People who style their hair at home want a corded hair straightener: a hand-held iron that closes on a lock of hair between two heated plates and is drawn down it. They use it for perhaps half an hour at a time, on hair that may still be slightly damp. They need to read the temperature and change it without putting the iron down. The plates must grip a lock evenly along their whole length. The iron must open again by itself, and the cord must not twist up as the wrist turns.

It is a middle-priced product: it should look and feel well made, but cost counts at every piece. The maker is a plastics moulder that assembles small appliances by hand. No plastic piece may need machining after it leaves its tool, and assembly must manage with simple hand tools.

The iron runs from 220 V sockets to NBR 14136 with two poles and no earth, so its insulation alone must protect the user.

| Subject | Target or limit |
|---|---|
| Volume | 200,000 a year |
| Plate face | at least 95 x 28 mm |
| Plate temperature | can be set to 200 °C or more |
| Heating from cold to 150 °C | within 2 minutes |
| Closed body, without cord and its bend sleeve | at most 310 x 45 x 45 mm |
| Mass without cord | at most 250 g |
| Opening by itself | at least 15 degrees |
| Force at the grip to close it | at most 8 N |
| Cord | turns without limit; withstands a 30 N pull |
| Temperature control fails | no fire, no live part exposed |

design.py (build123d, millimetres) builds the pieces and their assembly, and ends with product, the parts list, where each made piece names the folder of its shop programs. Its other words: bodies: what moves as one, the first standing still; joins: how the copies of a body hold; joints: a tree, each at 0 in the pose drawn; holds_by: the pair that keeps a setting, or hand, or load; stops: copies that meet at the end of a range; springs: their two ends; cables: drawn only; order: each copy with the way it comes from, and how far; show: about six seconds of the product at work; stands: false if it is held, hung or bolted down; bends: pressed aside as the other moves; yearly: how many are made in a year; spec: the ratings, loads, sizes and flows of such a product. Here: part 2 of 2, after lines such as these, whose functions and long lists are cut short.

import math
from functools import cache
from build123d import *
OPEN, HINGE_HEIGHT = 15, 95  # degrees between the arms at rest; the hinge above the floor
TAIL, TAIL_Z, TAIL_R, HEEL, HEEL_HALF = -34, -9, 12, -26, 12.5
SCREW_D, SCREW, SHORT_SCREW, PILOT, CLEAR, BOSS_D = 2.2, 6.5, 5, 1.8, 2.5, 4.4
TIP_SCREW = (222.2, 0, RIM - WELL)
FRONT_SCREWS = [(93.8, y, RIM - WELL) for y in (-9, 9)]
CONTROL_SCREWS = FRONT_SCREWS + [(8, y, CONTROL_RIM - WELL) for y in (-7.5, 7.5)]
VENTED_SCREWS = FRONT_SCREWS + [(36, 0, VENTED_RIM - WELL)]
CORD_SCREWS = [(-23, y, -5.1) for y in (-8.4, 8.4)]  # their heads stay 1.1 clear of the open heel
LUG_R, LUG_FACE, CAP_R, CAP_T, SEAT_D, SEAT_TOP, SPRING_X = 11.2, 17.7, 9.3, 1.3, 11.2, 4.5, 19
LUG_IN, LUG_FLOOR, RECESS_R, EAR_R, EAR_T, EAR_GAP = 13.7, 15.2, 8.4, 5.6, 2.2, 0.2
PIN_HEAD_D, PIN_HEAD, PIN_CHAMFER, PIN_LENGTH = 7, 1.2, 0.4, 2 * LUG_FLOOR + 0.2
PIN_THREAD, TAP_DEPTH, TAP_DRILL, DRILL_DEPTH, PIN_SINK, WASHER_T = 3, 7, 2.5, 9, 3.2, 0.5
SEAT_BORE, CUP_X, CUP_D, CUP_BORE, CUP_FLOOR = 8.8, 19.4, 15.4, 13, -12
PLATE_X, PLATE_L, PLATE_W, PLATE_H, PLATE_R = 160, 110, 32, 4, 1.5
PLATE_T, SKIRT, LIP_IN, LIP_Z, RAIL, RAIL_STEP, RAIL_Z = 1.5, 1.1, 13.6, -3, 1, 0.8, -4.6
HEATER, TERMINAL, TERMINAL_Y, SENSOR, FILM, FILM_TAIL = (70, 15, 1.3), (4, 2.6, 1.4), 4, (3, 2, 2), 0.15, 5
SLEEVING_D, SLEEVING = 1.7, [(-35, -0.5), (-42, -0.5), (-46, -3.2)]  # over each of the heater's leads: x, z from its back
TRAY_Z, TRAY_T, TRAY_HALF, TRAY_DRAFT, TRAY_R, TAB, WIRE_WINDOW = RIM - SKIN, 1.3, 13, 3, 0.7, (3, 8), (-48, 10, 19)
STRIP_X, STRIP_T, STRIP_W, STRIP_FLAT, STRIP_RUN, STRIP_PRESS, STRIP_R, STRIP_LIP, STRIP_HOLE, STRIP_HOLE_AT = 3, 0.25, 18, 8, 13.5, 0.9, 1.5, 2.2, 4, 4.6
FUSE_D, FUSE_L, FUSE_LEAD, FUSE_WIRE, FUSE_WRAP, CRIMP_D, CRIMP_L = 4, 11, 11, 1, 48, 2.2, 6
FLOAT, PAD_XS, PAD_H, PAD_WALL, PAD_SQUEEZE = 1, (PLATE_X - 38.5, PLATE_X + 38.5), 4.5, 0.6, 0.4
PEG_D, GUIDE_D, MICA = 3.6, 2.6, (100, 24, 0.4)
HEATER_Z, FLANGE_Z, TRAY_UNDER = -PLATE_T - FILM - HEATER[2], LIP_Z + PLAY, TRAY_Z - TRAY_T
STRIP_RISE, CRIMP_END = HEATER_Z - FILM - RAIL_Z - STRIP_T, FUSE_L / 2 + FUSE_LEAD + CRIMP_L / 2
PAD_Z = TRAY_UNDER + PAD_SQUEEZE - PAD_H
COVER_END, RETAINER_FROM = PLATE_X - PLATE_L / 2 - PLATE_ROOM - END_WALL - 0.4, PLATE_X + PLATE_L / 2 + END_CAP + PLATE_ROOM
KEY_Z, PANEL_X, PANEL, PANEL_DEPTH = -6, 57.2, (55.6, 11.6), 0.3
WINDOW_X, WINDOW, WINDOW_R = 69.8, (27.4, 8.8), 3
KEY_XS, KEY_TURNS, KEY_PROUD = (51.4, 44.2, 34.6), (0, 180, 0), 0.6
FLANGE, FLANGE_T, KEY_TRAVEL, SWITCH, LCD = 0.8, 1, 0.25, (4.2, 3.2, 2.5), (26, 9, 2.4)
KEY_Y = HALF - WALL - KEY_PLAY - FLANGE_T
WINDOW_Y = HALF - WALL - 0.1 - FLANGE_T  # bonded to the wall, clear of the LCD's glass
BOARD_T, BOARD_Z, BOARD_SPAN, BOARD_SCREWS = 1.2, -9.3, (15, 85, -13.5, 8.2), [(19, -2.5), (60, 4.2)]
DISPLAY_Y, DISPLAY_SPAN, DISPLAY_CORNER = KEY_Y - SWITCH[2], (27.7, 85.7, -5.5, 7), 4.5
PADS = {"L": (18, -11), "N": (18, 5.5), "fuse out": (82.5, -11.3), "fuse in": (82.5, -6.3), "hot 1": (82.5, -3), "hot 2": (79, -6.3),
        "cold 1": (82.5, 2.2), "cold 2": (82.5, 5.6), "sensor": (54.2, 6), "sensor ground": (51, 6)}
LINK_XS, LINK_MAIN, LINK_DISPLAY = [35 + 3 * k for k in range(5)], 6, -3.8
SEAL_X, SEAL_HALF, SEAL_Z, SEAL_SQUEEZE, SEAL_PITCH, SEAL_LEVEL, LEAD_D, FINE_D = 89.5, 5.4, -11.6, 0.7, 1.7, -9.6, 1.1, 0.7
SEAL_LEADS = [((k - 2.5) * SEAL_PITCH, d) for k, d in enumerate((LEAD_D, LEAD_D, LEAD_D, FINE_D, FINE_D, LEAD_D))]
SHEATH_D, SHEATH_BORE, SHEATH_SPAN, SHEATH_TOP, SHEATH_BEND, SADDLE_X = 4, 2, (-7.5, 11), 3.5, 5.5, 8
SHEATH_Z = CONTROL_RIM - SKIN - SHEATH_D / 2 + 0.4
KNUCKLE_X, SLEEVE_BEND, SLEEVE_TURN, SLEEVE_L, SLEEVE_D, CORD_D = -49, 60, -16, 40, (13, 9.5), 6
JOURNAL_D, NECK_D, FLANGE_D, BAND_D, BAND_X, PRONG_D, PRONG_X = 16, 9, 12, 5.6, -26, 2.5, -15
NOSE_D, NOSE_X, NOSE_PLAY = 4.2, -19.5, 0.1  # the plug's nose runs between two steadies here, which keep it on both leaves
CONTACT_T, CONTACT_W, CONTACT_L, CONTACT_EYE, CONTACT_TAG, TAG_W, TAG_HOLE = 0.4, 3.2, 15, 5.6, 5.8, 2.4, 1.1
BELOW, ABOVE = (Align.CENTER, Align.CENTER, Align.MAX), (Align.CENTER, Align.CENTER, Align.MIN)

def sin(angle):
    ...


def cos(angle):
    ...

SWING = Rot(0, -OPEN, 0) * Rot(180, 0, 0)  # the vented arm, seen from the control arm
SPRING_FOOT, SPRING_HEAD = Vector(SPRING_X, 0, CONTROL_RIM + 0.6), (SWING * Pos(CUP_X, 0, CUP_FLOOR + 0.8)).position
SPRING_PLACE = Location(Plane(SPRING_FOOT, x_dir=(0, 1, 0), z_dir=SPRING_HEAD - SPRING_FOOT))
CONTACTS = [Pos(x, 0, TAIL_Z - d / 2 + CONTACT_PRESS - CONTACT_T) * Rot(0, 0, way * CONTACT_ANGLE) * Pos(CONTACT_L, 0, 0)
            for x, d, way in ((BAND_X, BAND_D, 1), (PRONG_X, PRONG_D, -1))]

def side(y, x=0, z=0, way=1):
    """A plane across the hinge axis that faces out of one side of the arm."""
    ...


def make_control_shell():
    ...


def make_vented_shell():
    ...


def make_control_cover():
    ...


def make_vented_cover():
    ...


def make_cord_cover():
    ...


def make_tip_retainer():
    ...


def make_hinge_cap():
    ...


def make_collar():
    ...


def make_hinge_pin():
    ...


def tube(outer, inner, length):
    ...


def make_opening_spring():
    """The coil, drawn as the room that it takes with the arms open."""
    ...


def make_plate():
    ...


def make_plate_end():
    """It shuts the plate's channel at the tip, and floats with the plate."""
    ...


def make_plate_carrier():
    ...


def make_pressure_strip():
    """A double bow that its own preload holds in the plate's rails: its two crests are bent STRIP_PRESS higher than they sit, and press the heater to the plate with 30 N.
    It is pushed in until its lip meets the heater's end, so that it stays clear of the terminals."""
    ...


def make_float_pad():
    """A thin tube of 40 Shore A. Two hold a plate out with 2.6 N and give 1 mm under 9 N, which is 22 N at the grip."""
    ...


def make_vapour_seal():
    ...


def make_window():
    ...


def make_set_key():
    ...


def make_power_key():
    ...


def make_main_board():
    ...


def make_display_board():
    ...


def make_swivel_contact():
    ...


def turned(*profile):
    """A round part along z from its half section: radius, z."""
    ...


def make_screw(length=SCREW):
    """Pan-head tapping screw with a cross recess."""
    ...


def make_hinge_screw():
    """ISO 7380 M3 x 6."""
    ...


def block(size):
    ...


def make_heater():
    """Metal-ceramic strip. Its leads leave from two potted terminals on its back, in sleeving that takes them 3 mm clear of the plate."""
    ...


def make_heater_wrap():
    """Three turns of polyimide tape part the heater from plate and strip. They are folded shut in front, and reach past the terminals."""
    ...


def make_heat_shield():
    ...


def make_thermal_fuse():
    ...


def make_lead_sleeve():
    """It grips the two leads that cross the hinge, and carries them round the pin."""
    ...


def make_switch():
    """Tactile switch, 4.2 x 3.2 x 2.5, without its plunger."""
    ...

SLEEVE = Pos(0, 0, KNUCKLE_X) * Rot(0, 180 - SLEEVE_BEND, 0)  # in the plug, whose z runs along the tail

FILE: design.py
def make_swivel_plug():
    """The moulded end of the cord set: nose, flange, neck, journal, elbow and ribbed sleeve."""
    with BuildPart() as sleeve:
        Cone(SLEEVE_D[0] / 2, SLEEVE_D[1] / 2, SLEEVE_L, align=ABOVE)
        for k in range(6):
            with BuildSketch(Plane.XY.offset(SLEEVE_L - 3 - 3.6 * k)):
                Circle(SLEEVE_D[0])
                Circle(CORD_D / 2 + 0.7, mode=Mode.SUBTRACT)
                Rectangle(30, 1.6, rotation=90 * k, mode=Mode.SUBTRACT)
            extrude(amount=1.5, mode=Mode.SUBTRACT)
    with BuildPart() as plug:
        add(turned((JOURNAL_D / 2, KNUCKLE_X - 5), (JOURNAL_D / 2, TAIL - 1.7), (FLANGE_D / 2, TAIL - 1.7), (FLANGE_D / 2, TAIL - 0.2), (NECK_D / 2, TAIL - 0.2),
                   (NECK_D / 2, TAIL + 2), (FLANGE_D / 2, TAIL + 2), (FLANGE_D / 2, TAIL + 3.7), (NOSE_D / 2, TAIL + 3.7), (NOSE_D / 2, PRONG_X - 3)))
        fillet(plug.edges().group_by(Axis.Z)[0], 5)
        add(SLEEVE * sleeve.part)
    return plug.part


def make_swivel_band():
    """Its chamfer rides onto the leaf as the plug goes in."""
    with BuildPart() as band:
        add(turned((BAND_D / 2, BAND_X - 3), (BAND_D / 2, BAND_X + 1.5), (NOSE_D / 2 + 0.05, BAND_X + 3)))
        Hole(NOSE_D / 2, 2 * -BAND_X)
    return band.part


def make_mains_plug():
    """Two-pole plug to NBR 14136: face 35.5 x 14, pins 4 mm across at 19 mm."""
    with BuildPart() as plug:
        for z, half, thick in ((0, 17.75, 7), (-18, 17.75, 7), (-32, 8, 5.5)):
            with BuildSketch(Plane.XY.offset(z)):
                flat = half - thick
                Polygon((half, 0), (flat, thick), (-flat, thick), (-half, 0), (-flat, -thick), (flat, -thick), align=None)
        loft(ruled=True)
        add(turned((4, -42), (5, -32)))
    return plug.part


# ---------------------------------------------------------------- where everything stands

CONTROL = Location(Plane((0, 0, HINGE_HEIGHT), x_dir=(-sin(OPEN), 0, cos(OPEN)), z_dir=(cos(OPEN), 0, sin(OPEN))))
VENTED = CONTROL * SWING
ARMS = (CONTROL, VENTED)
PLATES = [arm * Pos(PLATE_X, 0, 0) for arm in ARMS]
ALONG_X = Rot(0, 90, 0)
FUSES = [place * Pos(0, 0, TRAY_Z) * ALONG_X for place in PLATES]
PLUG = CONTROL * Pos(0, 0, TAIL_Z) * Rot(SLEEVE_TURN + 90, 0, 0) * ALONG_X
MAINS = Pos(40, -150, 7) * Rot(0, 0, 60) * Rot(90, 0, 0)
SCREWS = ([CONTROL * Pos(x, y, BOARD_Z) for x, y in BOARD_SCREWS] + [CONTROL * Pos(p) for p in (TIP_SCREW, *CONTROL_SCREWS, *CORD_SCREWS)]
          + [VENTED * Pos(p) for p in (TIP_SCREW, *VENTED_SCREWS)])


def in_side(y, x=0, z=0, way=1):
    return CONTROL * Location(side(y, x, z, way))


def way_of(place, *direction):
    """A direction in a piece's frame, as seen in the room."""
    return tuple((place * Pos(direction)).position - place.position)


def lead(finish, *runs, d=LEAD_D):
    """A wire through runs of (body, its frame, points)."""
    spots = [(body, (frame * Pos(point)).position) for body, frame, points in runs for point in points]
    return {"d": d, "finish": finish, "through": [[body, tuple(spot), tuple((spots[min(k + 1, len(spots) - 1)][1] - spots[max(k - 1, 0)][1]).normalized())]
                                                  for k, (body, spot) in enumerate(spots)]}


def from_pad(name):
    return [(*PADS[name], BOARD_Z), (*PADS[name], BOARD_Z + 1.5)]


def to_plate(pad, hole, inside):
    """From the main board through the seal, and under the carrier to its window."""
    across = SEAL_LEADS[hole][0]
    run = [(BOARD_SPAN[1], across, BOARD_Z + 1), *((SEAL_X + x, across, SEAL_LEVEL) for x in (-2.2, 2.2)), (COVER_END - 3, across, LOW_Z)]
    return ("frame", CONTROL, pad + run), ("control plate", PLATES[0], inside)


def up_window(y):
    return [(WIRE_WINDOW[0] - 5, y, LOW_Z), (WIRE_WINDOW[0], y, TRAY_Z - 0.2)]


def to_heater(way):
    x, z = SLEEVING[-1]
    return [*up_window(way * TERMINAL_Y), (x, way * TERMINAL_Y, HEATER_Z + z)]


def to_fuse(end, way):
    """Along the tray to the crimp at the thermal fuse's far end (1) or near end (-1)."""
    y, mouth = way * (3.3 + 0.7 * end), end * (FUSE_WRAP / 2 + 2)
    return [*up_window(y - way * 1.8), (WIRE_WINDOW[0] + 4, y - way * 1.4, LEAD_Z), (WIRE_WINDOW[0] + 8, y, LEAD_Z), (mouth + 3 * end - 3, y, LEAD_Z), (mouth + 3 * end, y / 2, LEAD_Z), (mouth, 0, LEAD_Z), (end * CRIMP_END, 0, TRAY_Z)]


def to_sensor(k):
    y, x = STRIP_HOLE_AT - 0.5 - k, STRIP_X - 0.6 + 1.2 * k
    return [*up_window(y - 1.8), (WIRE_WINDOW[0] + 4, y - 1.4, LEAD_Z), (WIRE_WINDOW[0] + 8, y, LEAD_Z), (x - 3, y, LEAD_Z), (x, STRIP_HOLE_AT, LEAD_Z + 0.6), (x, STRIP_HOLE_AT, SENSOR_Z)]


def across_hinge(pad, way, inside):
    """Back along the main board, through the sleeve, and out through the vented arm, in whose handle 60 mm of slack lie folded."""
    back = [(x, -11.6 + way * 0.7, -5.6) for x in (70, 48, 26)] + [(17, -6.5 + way * 0.7, -6), (SHEATH_SPAN[1] + 1, way * 0.5, SHEATH_Z)]
    bend = [(SHEATH_SPAN[0] + SHEATH_BEND * (1 - sin(a)), way * 0.5, SHEATH_Z + SHEATH_BEND * (1 - cos(a))) for a in (0, 45, 90)]
    out = [(-3, 2, -8), (5, 7, -10), (CUP_X, 10, -10), (76, 11, -9), (78, 9, -10), (48, 8, -11), (46, 6, -12), (FRONT_SCREWS[0][0], 5, LOW_Z)]
    return (("frame", CONTROL, [*pad, *back, *bend, (SHEATH_SPAN[0], way * 0.5, SHEATH_TOP)]), ("vented arm", VENTED, [(x, -way * y, z) for x, y, z in out]),
            ("vented plate", PLATES[1], inside))


BAND_TAG, PRONG_TAG = (tuple((place * Pos(CONTACT_TAG, 0, CONTACT_T)).position) for place in CONTACTS)
LEAD_Z, LOW_Z, SENSOR_Z = TRAY_Z + 0.6, TRAY_UNDER - 2.2, HEATER_Z - FILM - SENSOR[2]

CABLES = [
    # the cord is 2.5 m long, and turns with its sleeve; a short run is drawn
    lead("black rubber", ("cord", PLUG * SLEEVE, [(0, 0, SLEEVE_L), (0, 0, SLEEVE_L + 12)]), ("frame", Pos(), [(-14, -72, 6), (-19, -103, CORD_D / 2)]),
         ("frame", MAINS, [(0, 0, -55), (0, 0, -42)]), d=CORD_D),
    # leads insulated with PTFE, in two layers if they enter a plate
    lead("brown plastic", ("frame", CONTROL, [PRONG_TAG, (5.5, -10.5, -8.6), (13, -10.6, -8), *from_pad("L")[::-1]])),
    lead("blue plastic", ("frame", CONTROL, [BAND_TAG, (-5, 10, -9.5), (3, 10.6, -9), (12, 10.6, -8.2), *from_pad("N")[::-1]])),
    lead("brown plastic", *to_plate(from_pad("fuse out"), 1, to_fuse(1, -1))),
    lead("brown plastic", *to_plate(from_pad("fuse in"), 2, to_fuse(-1, -1))),
    lead("white plastic", *to_plate(from_pad("hot 1"), 0, to_heater(-1))),
    lead("white plastic", *to_plate(from_pad("cold 1"), 5, to_heater(1))),
    *[lead("yellow plastic", *to_plate(from_pad(pad) + [(60, 6 - k, -4.5), (80, 2 - k, -5.5)], 4 - k, to_sensor(k)), d=FINE_D)
      for k, pad in enumerate(("sensor", "sensor ground"))],
    # the vented heater is in series with its own thermal fuse; the loop between them is drawn out of the window as the plate slides on
    lead("brown plastic", *across_hinge(from_pad("hot 2"), -1, to_fuse(1, 1))),
    lead("white plastic", ("vented plate", PLATES[1], [*to_fuse(-1, 1)[::-1], (-76, -1, LOW_Z), (-79, 1, LOW_Z), (-76, 3, LOW_Z - 1), *to_heater(1)])),
    lead("white plastic", *across_hinge(from_pad("cold 2") + [(78, -2, -5)], 1, to_heater(-1))),
    *[lead("grey plastic", ("frame", CONTROL, [(x, LINK_MAIN, BOARD_Z), (x, LINK_MAIN, KEY_Z), (x, LINK_MAIN + 2, KEY_Z - LINK_DISPLAY),
                                               (x, DISPLAY_Y - BOARD_T, KEY_Z - LINK_DISPLAY)]), d=0.9) for x in LINK_XS],
]

if __name__ == "__main__":
    retainer, plate, carrier, strip, pad = make_tip_retainer(), make_plate(), make_plate_carrier(), make_pressure_strip(), make_float_pad()

    heater, shield, cap, set_key, contact = make_heater(), make_heat_shield(), make_hinge_cap(), make_set_key(), make_swivel_contact()
    switch, plunger, screw, short_screw = make_switch(), turned((1.1, 1), (1.1, SWITCH[2])), make_screw(), make_screw(SHORT_SCREW)
    heater_wrap, fuse, fuse_wrap, crimp = make_heater_wrap(), make_thermal_fuse(), tube(FUSE_D + 2 * FILM, FUSE_D, FUSE_WRAP), tube(CRIMP_D, FUSE_WIRE, CRIMP_L)
    plate_end, mains_pin = make_plate_end(), turned((2, 0), (2, 17.5), (1, 19))
    assembly = Compound(children=[
        CONTROL * make_control_shell(),  # Control shell-1
        VENTED * make_vented_shell(),  # Vented shell-1
        CONTROL * make_control_cover(),  # Control cover-1
        VENTED * make_vented_cover(),  # Vented cover-1
        CONTROL * make_cord_cover(),  # Cord cover-1
        *[arm * retainer for arm in ARMS],  # Tip retainer
        *[place * plate for place in PLATES],  # Plate
        *[place * carrier for place in PLATES],  # Plate carrier
        *[place * Pos(PLATE_L / 2, 0, 0) * plate_end for place in PLATES],  # Plate end
        *[place * Pos(0, 0, HEATER_Z) * heater for place in PLATES],  # Heater
        *[place * Pos(0, 0, HEATER_Z) * heater_wrap for place in PLATES],  # Heater wrap
        *[place * Pos(STRIP_X, 0, RAIL_Z) * strip for place in PLATES],  # Pressure strip
        *[place * Pos(0, 0, PAD_Z - MICA[2]) * shield for place in PLATES],  # Heat shield
        *[arm * Pos(x, 0, PAD_Z) * pad for arm in ARMS for x in PAD_XS],  # Float pad
        *[place * fuse for place in FUSES],  # Thermal fuse
        *[place * Pos(0, 0, z) * crimp for place in FUSES for z in (-CRIMP_END, CRIMP_END - CRIMP_L)],  # Crimp splice
        *[place * Pos(0, 0, -FUSE_WRAP / 2) * fuse_wrap for place in FUSES],  # Fuse wrap
        PLATES[0] * Pos(STRIP_X, STRIP_HOLE_AT, SENSOR_Z) * block(SENSOR),  # Thermistor-1
        CONTROL * Pos(SEAL_X, 0, SEAL_Z) * make_vapour_seal(),  # Vapour seal-1
        CONTROL * make_lead_sleeve(),  # Lead sleeve-1
        CONTROL * Pos(0, 0, BOARD_Z - BOARD_T) * make_main_board(),  # Main board-1
        in_side(DISPLAY_Y - BOARD_T, 0, KEY_Z) * make_display_board(),  # Display board-1
        in_side(DISPLAY_Y, WINDOW_X - 0.7, KEY_Z) * block(LCD),  # LCD-1
        in_side(WINDOW_Y, WINDOW_X, KEY_Z) * make_window(),  # Window-1
        *[in_side(DISPLAY_Y, x, KEY_Z) * switch for x in KEY_XS],  # Switch
        *[in_side(DISPLAY_Y, x, KEY_Z) * plunger for x in KEY_XS],  # Switch plunger
        *[in_side(KEY_Y, x, KEY_Z) * Rot(0, 0, turn) * set_key for x, turn in zip(KEY_XS[:2], KEY_TURNS)],  # Set key
        in_side(KEY_Y, KEY_XS[2], KEY_Z) * make_power_key(),  # Power key-1
        CONTROL * SPRING_PLACE * make_opening_spring(),  # Opening spring-1
        in_side(-LUG_FLOOR) * make_hinge_pin(),  # Hinge pin-1
        in_side(PIN_LENGTH - LUG_FLOOR) * tube(7, 3.2, WASHER_T),  # Hinge washer-1
        in_side(PIN_LENGTH - LUG_FLOOR + WASHER_T) * make_hinge_screw(),  # Hinge screw, thread lock-1
        *[in_side(LUG_FACE, way=way) * cap for way in (1, -1)],  # Hinge cap
        CONTROL * Pos(TAIL - 0.15, 0, TAIL_Z) * Rot(-90, 0, 0) * Rot(0, -90, 0) * make_collar(),  # Collar-1
        *[CONTROL * place * contact for place in CONTACTS],  # Swivel contact
        PLUG * make_swivel_plug(),  # Swivel plug-1
        PLUG * make_swivel_band(),  # Swivel band-1
        PLUG * turned((PRONG_D / 2, PRONG_X - 3), (PRONG_D / 2, PRONG_X + 2), (0.5, PRONG_X + 3)),  # Swivel prong-1
        MAINS * make_mains_plug(),  # Mains plug-1
        *[MAINS * Pos(x, 0, 0) * mains_pin for x in (-9.5, 9.5)],  # Mains pin
        *[place * screw for place in SCREWS],  # Screw
        *[CONTROL * place * Pos(0, 0, CONTACT_T) * short_screw for place in CONTACTS],  # Contact screw
    ])

FACE, FACE_2, TIPWARD = way_of(CONTROL, 0, 0, 1), way_of(VENTED, 0, 0, 1), way_of(CONTROL, 1, 0, 0)
TAILWARD, NEAR, FAR, SPRING_WAY = way_of(CONTROL, -1, 0, 0), (0, -1, 0), (0, 1, 0), way_of(CONTROL * SPRING_PLACE, 0, 0, 1)
KEYS = {"up key": "Set key-1", "down key": "Set key-2", "power key": "Power key-1"}
HOUSING, BLUE, HOT, BLACK = "PBT-GF30 V0", "#5a8cc4 paint", "PPS-GF40", "#2a2a2a plastic"
TAPE = {"bought": "polyimide tape 0.05, heat-conducting, neutral-cure silicone adhesive, 4 kV a layer", "material": "polyimide", "finish": "#c98a1c plastic"}
CORD_SET = "swivel cord set 250 V 2.5 A, 2 x 0.75 mm2, with two-pole mains plug"
TACT_SWITCH = "tactile switch 4.2 x 3.2 x 2.5, 1.6 N, with return spring"


def made(name, material, finish, **more):
    return {name: {"folder": name.lower().replace(" ", "_"), "material": material, "finish": finish, **more}}


def put(way, *copies, travel=30):
    return {"put": list(copies), "from": way, "travel": travel}


def copies(name, *numbers):
    return [f"{name}-{n}" for n in numbers]


def plate_unit(k):
    """The copies that float together in arm k."""
    return [f"{name}-{k}" for name in ("Plate carrier", "Plate", "Plate end", "Heater", "Heater wrap", "Pressure strip", "Thermal fuse", "Fuse wrap")] + copies("Crimp splice", 2 * k - 1, 2 * k)


def plate_steps(k, *sensor):
    """The heater is laid on the plate's back, and the strip rides up onto it along the rails. The plate then slides onto its carrier with no load."""
    carrier, plate, end, heater, heater_wrap, strip, fuse, fuse_wrap, near_crimp, far_crimp = plate_unit(k)
    face, back, tipward, tailward = (way_of(ARMS[k - 1], *way) for way in ((0, 0, 1), (0, 0, -1), (1, 0, 0), (-1, 0, 0)))
    return [{"group": f"heater {k}", "steps": [{"put": [heater]}, {"put": [heater_wrap], "in_place": "wound"}]},
            {"group": f"heated plate {k}", "steps": [{"put": [plate]}, put(back, f"@heater {k}"), put(tipward, strip, travel=PLATE_L), *(put(back, copy) for copy in sensor)]},
            {"group": f"fuse {k}", "steps": [{"put": [fuse]}, put(tailward, near_crimp), put(tipward, far_crimp), {"put": [fuse_wrap], "in_place": "wound"}]},
            {"group": f"plate unit {k}", "steps": [{"put": [carrier]}, put(face, f"@fuse {k}"), put(tipward, f"@heated plate {k}", travel=PLATE_L + 10), put(tipward, end)]}]


product = {
    "name": "Hair straightener",
    "yearly": 200000,
    "pieces": {
        **made("Control shell", HOT, BLUE), **made("Vented shell", HOT, BLUE),  # their guide pins and stops touch the carriers, at about 190 C
        **made("Control cover", HOUSING, BLUE), **made("Vented cover", HOUSING, BLUE), **made("Cord cover", HOUSING, BLUE),
        **made("Tip retainer", HOT, BLACK), **made("Plate carrier", HOT, BLACK), **made("Plate end", HOT, BLACK),
        **made("Plate", "aluminium 6063-T6", "titanium"),
        **made("Pressure strip", "stainless spring steel 301", "stainless steel", flexible=True),
        **made("Float pad", "silicone", "white rubber"), **made("Vapour seal", "silicone", "white rubber"),
        **made("Main board", "FR4", "green plastic"), **made("Display board", "FR4", "green plastic"),
        **made("Window", "PC V0", "clear"), **made("Set key", "ABS V0", "white plastic"), **made("Power key", "ABS V0", "white plastic"),
        **made("Opening spring", "spring steel", "blackened steel"),
        **made("Hinge pin", "brass C360", "brass", threads=[{"male": False, "d": PIN_THREAD, "pitch": 0.5, "from": [0, 0, PIN_LENGTH], "to": [0, 0, PIN_LENGTH - TAP_DEPTH]}]),
        **made("Hinge cap", "ABS", "chrome"), **made("Collar", "ABS", "chrome", flexible=True),
        **made("Swivel contact", "phosphor bronze", "silver", flexible=True),
        # 40 W each when hot and about 70 W cold; the plates reach 150 C in about a minute
        "Heater": {"bought": "metal-ceramic heater 220 V 40 W, 70 x 15 x 1.3, with sleeved, double-insulated leads", "material": "ceramic", "finish": "white plastic", "grams": 5},
        "Heat shield": {"bought": "mica sheet 100 x 24 x 0.4", "material": "mica", "finish": "#b8ab8c plastic", "grams": 2},  # die cut to its outline by the supplier
        "Heater wrap": {**TAPE, "grams": 0.5}, "Fuse wrap": {**TAPE, "grams": 0.1},
        "Thermal fuse": {"bought": "thermal fuse 240 C (holds 200 C) 250 V 10 A", "material": "brass", "finish": "silver", "grams": 1},
        "Crimp splice": {"bought": "butt crimp splice 2.2 x 6, nickel-plated, 340 C", "material": "copper", "finish": "nickel", "grams": 0.15},
        "Thermistor": {"bought": "NTC thermistor 100k, 300 C, in ceramic case, with double-insulated leads", "material": "ceramic", "finish": "white plastic", "grams": 0.04},
        "Lead sleeve": {"bought": "silicone cable sleeve 4 x 2, 26 long", "material": "silicone", "finish": "black rubber", "grams": 0.3},
        "LCD": {"bought": "three-digit LCD module 26 x 9, two-wire serial, 5 V", "material": "glass", "finish": "#c4bcb0 plastic", "grams": 1.5},
        "Switch": {"bought": TACT_SWITCH, "finish": "stainless steel", "grams": 0.1},
        "Switch plunger": {"bought": TACT_SWITCH, "finish": "black plastic", "grams": 0.01},
        "Swivel plug": {"bought": CORD_SET, "material": "PVC", "finish": "#1c1e1b plastic", "grams": 12},  # its nose, flange and journal are a hard nylon insert
        "Swivel band": {"bought": CORD_SET, "material": "brass", "finish": "brass", "grams": 0.6},
        "Swivel prong": {"bought": CORD_SET, "material": "brass", "finish": "brass", "grams": 0.3},
        "Mains plug": {"bought": "mains plug NBR 14136, two-pole, 250 V", "material": "PVC", "finish": "#1c1e1b plastic", "grams": 16},
        "Mains pin": {"bought": "mains plug NBR 14136, two-pole, 250 V", "material": "brass", "finish": "nickel", "grams": 2},
        "Screw": {"bought": "TAPPING 2.2x6.5", "finish": "blackened steel"},
        "Contact screw": {"bought": "TAPPING 2.2x5"},
        "Hinge washer": {"bought": "ISO7089 M3"},
        "Hinge screw, thread lock": {"bought": "ISO7380 M3x6"},
    },
    "bodies": {
        "frame": ["Control shell-1"],
        "vented arm": ["Vented shell-1", "Vented cover-1", "Tip retainer-2", "Heat shield-2", *copies("Float pad", 3, 4), *copies("Screw", 10, 11, 12, 13)],
        "control plate": [*plate_unit(1), "Thermistor-1"],
        "vented plate": plate_unit(2),
        # a key only lies on its plunger, and is free by KEY_PLAY toward the wall
        **{name: [button, f"Switch plunger-{k}"] for k, (name, button) in enumerate(KEYS.items(), 1)},
        "cord": ["Swivel plug-1", "Swivel band-1", "Swivel prong-1"],
    },
    "joins": [
        *[[cap, "Control shell-1", "snap"] for cap in copies("Hinge cap", 1, 2)],
        ["Collar-1", "Control shell-1", "snap"],
        ["Hinge pin-1", "Control shell-1", "press"],
        # the tape's own adhesive, and neutral-curing (alkoxy) silicone adhesive for 260 C, whose film is not drawn
        *[[f"{wrap}-{k}", f"{part}-{k}", "glue"] for k in (1, 2)
          for wrap, part in (("Heater wrap", "Heater"), ("Heater wrap", "Plate"), ("Fuse wrap", "Thermal fuse"), ("Fuse wrap", "Plate carrier"))],
        ["Thermistor-1", "Heater wrap-1", "glue"],
        ["Window-1", "Control shell-1", "glue"],  # sealed all round
        *[[f"Crimp splice-{k}", f"Thermal fuse-{(k + 1) // 2}", "crimp"] for k in (1, 2, 3, 4)],
        *[[part, "Display board-1", "solder"] for part in ("LCD-1", *copies("Switch", 1, 2, 3))],  # by pins and tags that are not drawn
    ],
    "joints": [
        # the plates meet at OPEN; a hard squeeze sinks them and turns the arm up to 0.6 degrees further
        {"name": "squeeze", "type": "hinge", "on": "frame", "moves": "vented arm", "at": tuple(CONTROL.position), "axis": NEAR, "range": [0, OPEN]},
        # each plate also rocks on its pads, by some 3 degrees across and half a degree along
        {"name": "control float", "type": "slide", "on": "frame", "moves": "control plate", "at": tuple((CONTROL * Pos(PLATE_X, 0, TRAY_Z)).position),
         "axis": way_of(CONTROL, 0, 0, -1), "range": [0, FLOAT]},
        {"name": "vented float", "type": "slide", "on": "vented arm", "moves": "vented plate", "at": tuple((VENTED * Pos(PLATE_X, 0, TRAY_Z)).position),
         "axis": way_of(VENTED, 0, 0, -1), "range": [0, FLOAT]},
        *[{"name": name, "type": "slide", "on": "frame", "moves": name, "at": tuple(in_side(KEY_Y, x, KEY_Z).position), "axis": FAR, "range": [0, KEY_TRAVEL]}
          for name, x in zip(KEYS, KEY_XS)],
        {"name": "swivel", "type": "hinge", "on": "frame", "moves": "cord", "at": tuple((CONTROL * Pos(TAIL, 0, TAIL_Z)).position), "axis": TIPWARD, "holds_by": "hand"},
    ],
    "stops": [
        {"joint": "squeeze", "at": 0, "between": ["Vented shell-1", "Cord cover-1"]},
        {"joint": "squeeze", "at": OPEN, "between": ["Plate-2", "Plate-1"]},
        {"joint": "control float", "at": 0, "between": ["Plate carrier-1", "Control cover-1"]},
        {"joint": "control float", "at": FLOAT, "between": ["Plate carrier-1", "Control shell-1"]},
        {"joint": "vented float", "at": 0, "between": ["Plate carrier-2", "Vented cover-1"]},
        {"joint": "vented float", "at": FLOAT, "between": ["Plate carrier-2", "Vented shell-1"]},
        *[{"joint": name, "at": KEY_TRAVEL, "between": [f"Switch plunger-{k}", f"Switch-{k}"]} for k, name in enumerate(KEYS, 1)],
    ],
    "springs": [{"copy": "Opening spring-1", "from": ["frame", tuple((CONTROL * Pos(SPRING_FOOT)).position)], "to": ["vented arm", tuple((CONTROL * Pos(SPRING_HEAD)).position)]}],
    "bends": [*[[f"Float pad-{k}", f"Plate carrier-{(k + 1) // 2}"] for k in (1, 2, 3, 4)], ["Swivel contact-1", "Swivel band-1"], ["Swivel contact-2", "Swivel prong-1"]],
    "cables": CABLES,
    "order": [
        *plate_steps(1, "Thermistor-1"),
        *plate_steps(2),
        {"group": "vented arm", "steps": [{"put": ["Vented shell-1"]}, put(FACE_2, "Heat shield-2"), put(FACE_2, *copies("Float pad", 3, 4)), put(FACE_2, "@plate unit 2"),
                                          put(FACE_2, "Tip retainer-2", "Vented cover-1"), put(FACE_2, *copies("Screw", 10, 11, 12, 13))]},
        {"group": "display", "steps": [{"put": ["Display board-1"]}, put(NEAR, "LCD-1"), *[put(NEAR, f"Switch-{k}", f"Switch plunger-{k}") for k in (1, 2, 3)]]},
        {"put": ["Control shell-1"]},
        {"put": ["Window-1", *KEYS.values()], "path": [[0, 3, 0], [30 * v for v in FACE]]},
        put(FACE, "Heat shield-1"),
        put(FACE, *copies("Float pad", 1, 2)),
        # The leads of both plates go through the seal and the sleeve, and all leads are soldered to the loose main board.
        # This harness is tested and laid in; the finished vented arm lies beside it on its slack until the hinge is pinned.
        put(FACE, "@display"),
        put(FACE, "Main board-1", *copies("Swivel contact", 1, 2), "Vapour seal-1", "Lead sleeve-1"),
        put(FACE, "@plate unit 1"),
        put(FACE, *copies("Screw", 1, 2), *copies("Contact screw", 1, 2)),
        put(FACE, "Tip retainer-1", "Control cover-1"),
        put(FACE, *copies("Screw", 3, 4, 5, 6, 7)),
        put(TAILWARD, "Collar-1"),
        put(TAILWARD, "Swivel plug-1", "Swivel band-1", "Swivel prong-1", travel=40),  # with contact grease
        put(FACE, "Cord cover-1"),
        put(FACE, *copies("Screw", 8, 9)),
        put(SPRING_WAY, "Opening spring-1"),
        put(SPRING_WAY, "@vented arm", travel=40),
        put(FAR, "Hinge pin-1", travel=40),
        put(NEAR, "Hinge washer-1"),
        put(NEAR, "Hinge screw, thread lock-1"),
        put(NEAR, "Hinge cap-1"),
        put(FAR, "Hinge cap-2"),
        put(FACE, "Mains plug-1", *copies("Mains pin", 1, 2)),
    ],
    "show": [
        {"move": {"power key": KEY_TRAVEL}, "seconds": 0.3}, {"move": {"power key": 0}, "seconds": 0.3},
        {"move": {"up key": KEY_TRAVEL}, "seconds": 0.3}, {"move": {"up key": 0}, "seconds": 0.3},
        {"move": {"squeeze": OPEN}, "seconds": 1.2},
        {"move": {"swivel": 360}, "seconds": 2.2},
        {"move": {"squeeze": 0}, "seconds": 1.2},
    ],
    "stands": False,
    "spec": {"volts": 220, "watts": 80, "hot": dict.fromkeys(copies("Heater", 1, 2) + copies("Heater wrap", 1, 2), 230),
             "loads": [{"on": "Swivel plug-1", "newtons": 30, "way": TAILWARD}]},  # the cord pull for an appliance under 1 kg
}
